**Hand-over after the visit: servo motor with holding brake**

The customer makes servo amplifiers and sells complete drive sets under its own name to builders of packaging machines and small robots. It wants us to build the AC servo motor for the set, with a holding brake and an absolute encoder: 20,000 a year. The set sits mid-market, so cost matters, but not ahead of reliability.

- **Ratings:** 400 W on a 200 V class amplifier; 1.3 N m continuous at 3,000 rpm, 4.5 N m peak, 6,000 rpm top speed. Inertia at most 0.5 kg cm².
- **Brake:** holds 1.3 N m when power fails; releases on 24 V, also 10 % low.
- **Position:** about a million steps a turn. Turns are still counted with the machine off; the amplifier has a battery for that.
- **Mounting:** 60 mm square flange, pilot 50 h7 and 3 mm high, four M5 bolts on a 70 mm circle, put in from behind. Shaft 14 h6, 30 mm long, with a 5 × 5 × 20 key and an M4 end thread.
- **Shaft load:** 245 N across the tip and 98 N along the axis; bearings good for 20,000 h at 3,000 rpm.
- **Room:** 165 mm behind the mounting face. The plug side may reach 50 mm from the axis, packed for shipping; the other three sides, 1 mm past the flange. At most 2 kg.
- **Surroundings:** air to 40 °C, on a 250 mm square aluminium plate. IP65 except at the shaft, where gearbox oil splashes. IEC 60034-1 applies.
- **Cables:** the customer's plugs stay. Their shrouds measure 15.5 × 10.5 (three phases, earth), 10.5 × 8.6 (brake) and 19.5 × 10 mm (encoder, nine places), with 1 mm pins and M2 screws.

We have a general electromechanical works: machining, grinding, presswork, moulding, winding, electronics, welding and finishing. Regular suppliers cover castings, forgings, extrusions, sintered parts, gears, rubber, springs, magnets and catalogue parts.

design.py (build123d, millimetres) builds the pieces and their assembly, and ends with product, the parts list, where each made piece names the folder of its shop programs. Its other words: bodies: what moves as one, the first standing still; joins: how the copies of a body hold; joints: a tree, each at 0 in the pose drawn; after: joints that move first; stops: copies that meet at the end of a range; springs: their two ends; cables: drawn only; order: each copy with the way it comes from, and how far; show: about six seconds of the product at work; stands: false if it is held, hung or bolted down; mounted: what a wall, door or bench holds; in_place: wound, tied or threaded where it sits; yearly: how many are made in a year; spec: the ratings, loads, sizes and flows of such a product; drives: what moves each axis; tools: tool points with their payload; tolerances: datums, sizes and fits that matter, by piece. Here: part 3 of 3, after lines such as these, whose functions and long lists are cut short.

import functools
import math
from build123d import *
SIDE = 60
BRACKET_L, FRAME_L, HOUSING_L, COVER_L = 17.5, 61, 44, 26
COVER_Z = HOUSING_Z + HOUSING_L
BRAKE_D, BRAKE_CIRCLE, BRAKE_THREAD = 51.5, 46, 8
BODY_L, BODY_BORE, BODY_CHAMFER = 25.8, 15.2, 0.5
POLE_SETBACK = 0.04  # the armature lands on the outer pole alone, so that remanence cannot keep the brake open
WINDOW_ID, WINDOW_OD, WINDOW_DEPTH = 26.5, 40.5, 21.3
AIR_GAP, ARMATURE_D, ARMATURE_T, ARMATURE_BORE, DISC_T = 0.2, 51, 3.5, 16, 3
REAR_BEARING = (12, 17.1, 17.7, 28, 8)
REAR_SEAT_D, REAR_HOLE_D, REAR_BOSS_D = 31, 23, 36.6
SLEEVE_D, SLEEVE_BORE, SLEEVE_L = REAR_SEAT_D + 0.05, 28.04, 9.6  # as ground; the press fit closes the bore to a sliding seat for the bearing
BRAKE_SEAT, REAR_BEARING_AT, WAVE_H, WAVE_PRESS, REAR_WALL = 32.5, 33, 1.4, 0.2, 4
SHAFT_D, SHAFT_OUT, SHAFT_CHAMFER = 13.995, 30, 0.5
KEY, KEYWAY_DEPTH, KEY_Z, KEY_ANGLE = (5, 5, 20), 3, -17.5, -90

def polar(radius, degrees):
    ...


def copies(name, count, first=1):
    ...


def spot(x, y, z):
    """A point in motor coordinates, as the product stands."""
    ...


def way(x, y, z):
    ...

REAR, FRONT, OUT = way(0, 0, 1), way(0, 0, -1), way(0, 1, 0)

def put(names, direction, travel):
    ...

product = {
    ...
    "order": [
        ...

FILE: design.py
        put("Code disc-1", REAR, 10),  # its tracks are centred to 0.003 on the turning shaft under a camera, and the glue is cured by light
        put("Turn magnet-1", REAR, 8), put("@board", REAR, 8), put(copies("Board screw", 3), REAR, 10), put("Lead plug-1", OUT, 6),
        put(copies("Base screw", 2), REAR, 18),  # tightened through the board's notches at the best signal; the electrical zero is then stored in the encoder
        put("Cover O-ring-1", REAR, 18), put("@cover", REAR, 20), put(copies("Spring washer", 4, 5), REAR, 26), put(copies("Cover screw", 4), REAR, 26),
        put("Oil seal-1", FRONT, 36),  # over a thin sleeve that covers the keyway's edges
        put("Key-1", way(*polar(1, KEY_ANGLE), 0), 6), put("Warning label-1", [0, 0, 1], 5), put("Rating plate-1", [0, 0, -1], 5),
        put(["Power cap-1", "Brake cap-1", "Encoder cap-1"], OUT, 10),
    ],
    "show": [
        {"move": {"brake": AIR_GAP}, "seconds": 0.4},
        {"move": {"disc": AIR_GAP / 2}, "seconds": 0.1},
        {"move": {"shaft": 720}, "seconds": 2.2},
        {"move": {"shaft": 540}, "seconds": 0.9},
        {"move": {"shaft": 0}, "seconds": 1.9},
        {"move": {"disc": 0}, "seconds": 0.1},
        {"move": {"brake": 0}, "seconds": 0.4},
    ],
    "tolerances": {  # the sleeve stays tight in the warm housing, the rear bearing slides in it, and the brake's inner pole keeps its setback
        "Brake housing": {"features": [{"at": [REAR_SEAT_D / 2, 0, REAR_BEARING_AT + REAR_BEARING[4] / 2], "size": "H6"}]},
        "Bearing sleeve": {"features": [{"at": [SLEEVE_D / 2, 0, SLEEVE_L / 2], "size": "js5"}, {"at": [SLEEVE_BORE / 2, 0, SLEEVE_L / 2], "size": "H6"}]},
        "Magnet body": {"datums": [[-BRAKE_CIRCLE / 2, 0, 0], [-BRAKE_D / 2, 0, BODY_L / 2]], "features": [{"at": [(BODY_BORE + WINDOW_ID) / 4, 0, POLE_SETBACK], "place": 0.01}]},
    },
    "stands": False,
    "mounted": ["Front bracket-1"],
    "spec": {
        "size": [SHAFT_OUT + COVER_Z + COVER_L, None, SIDE], "grams": 1800, "volts": 200, "watts": 400, "ip": 65,  # the shaft passage excepted
        "mates": [["Front bracket-1", "PCD 70"], ["Shaft-1", "M4"]],
        "loads": [{"on": "Shaft-1", "newtons": 245, "way": [0, 0, -1], "at": spot(0, 0, -SHAFT_OUT)}, {"on": "Shaft-1", "newtons": 98, "way": REAR, "at": spot(0, 0, -SHAFT_OUT)},
                  {"joint": "shaft", "newton_metres": 4.5}],
    },
}
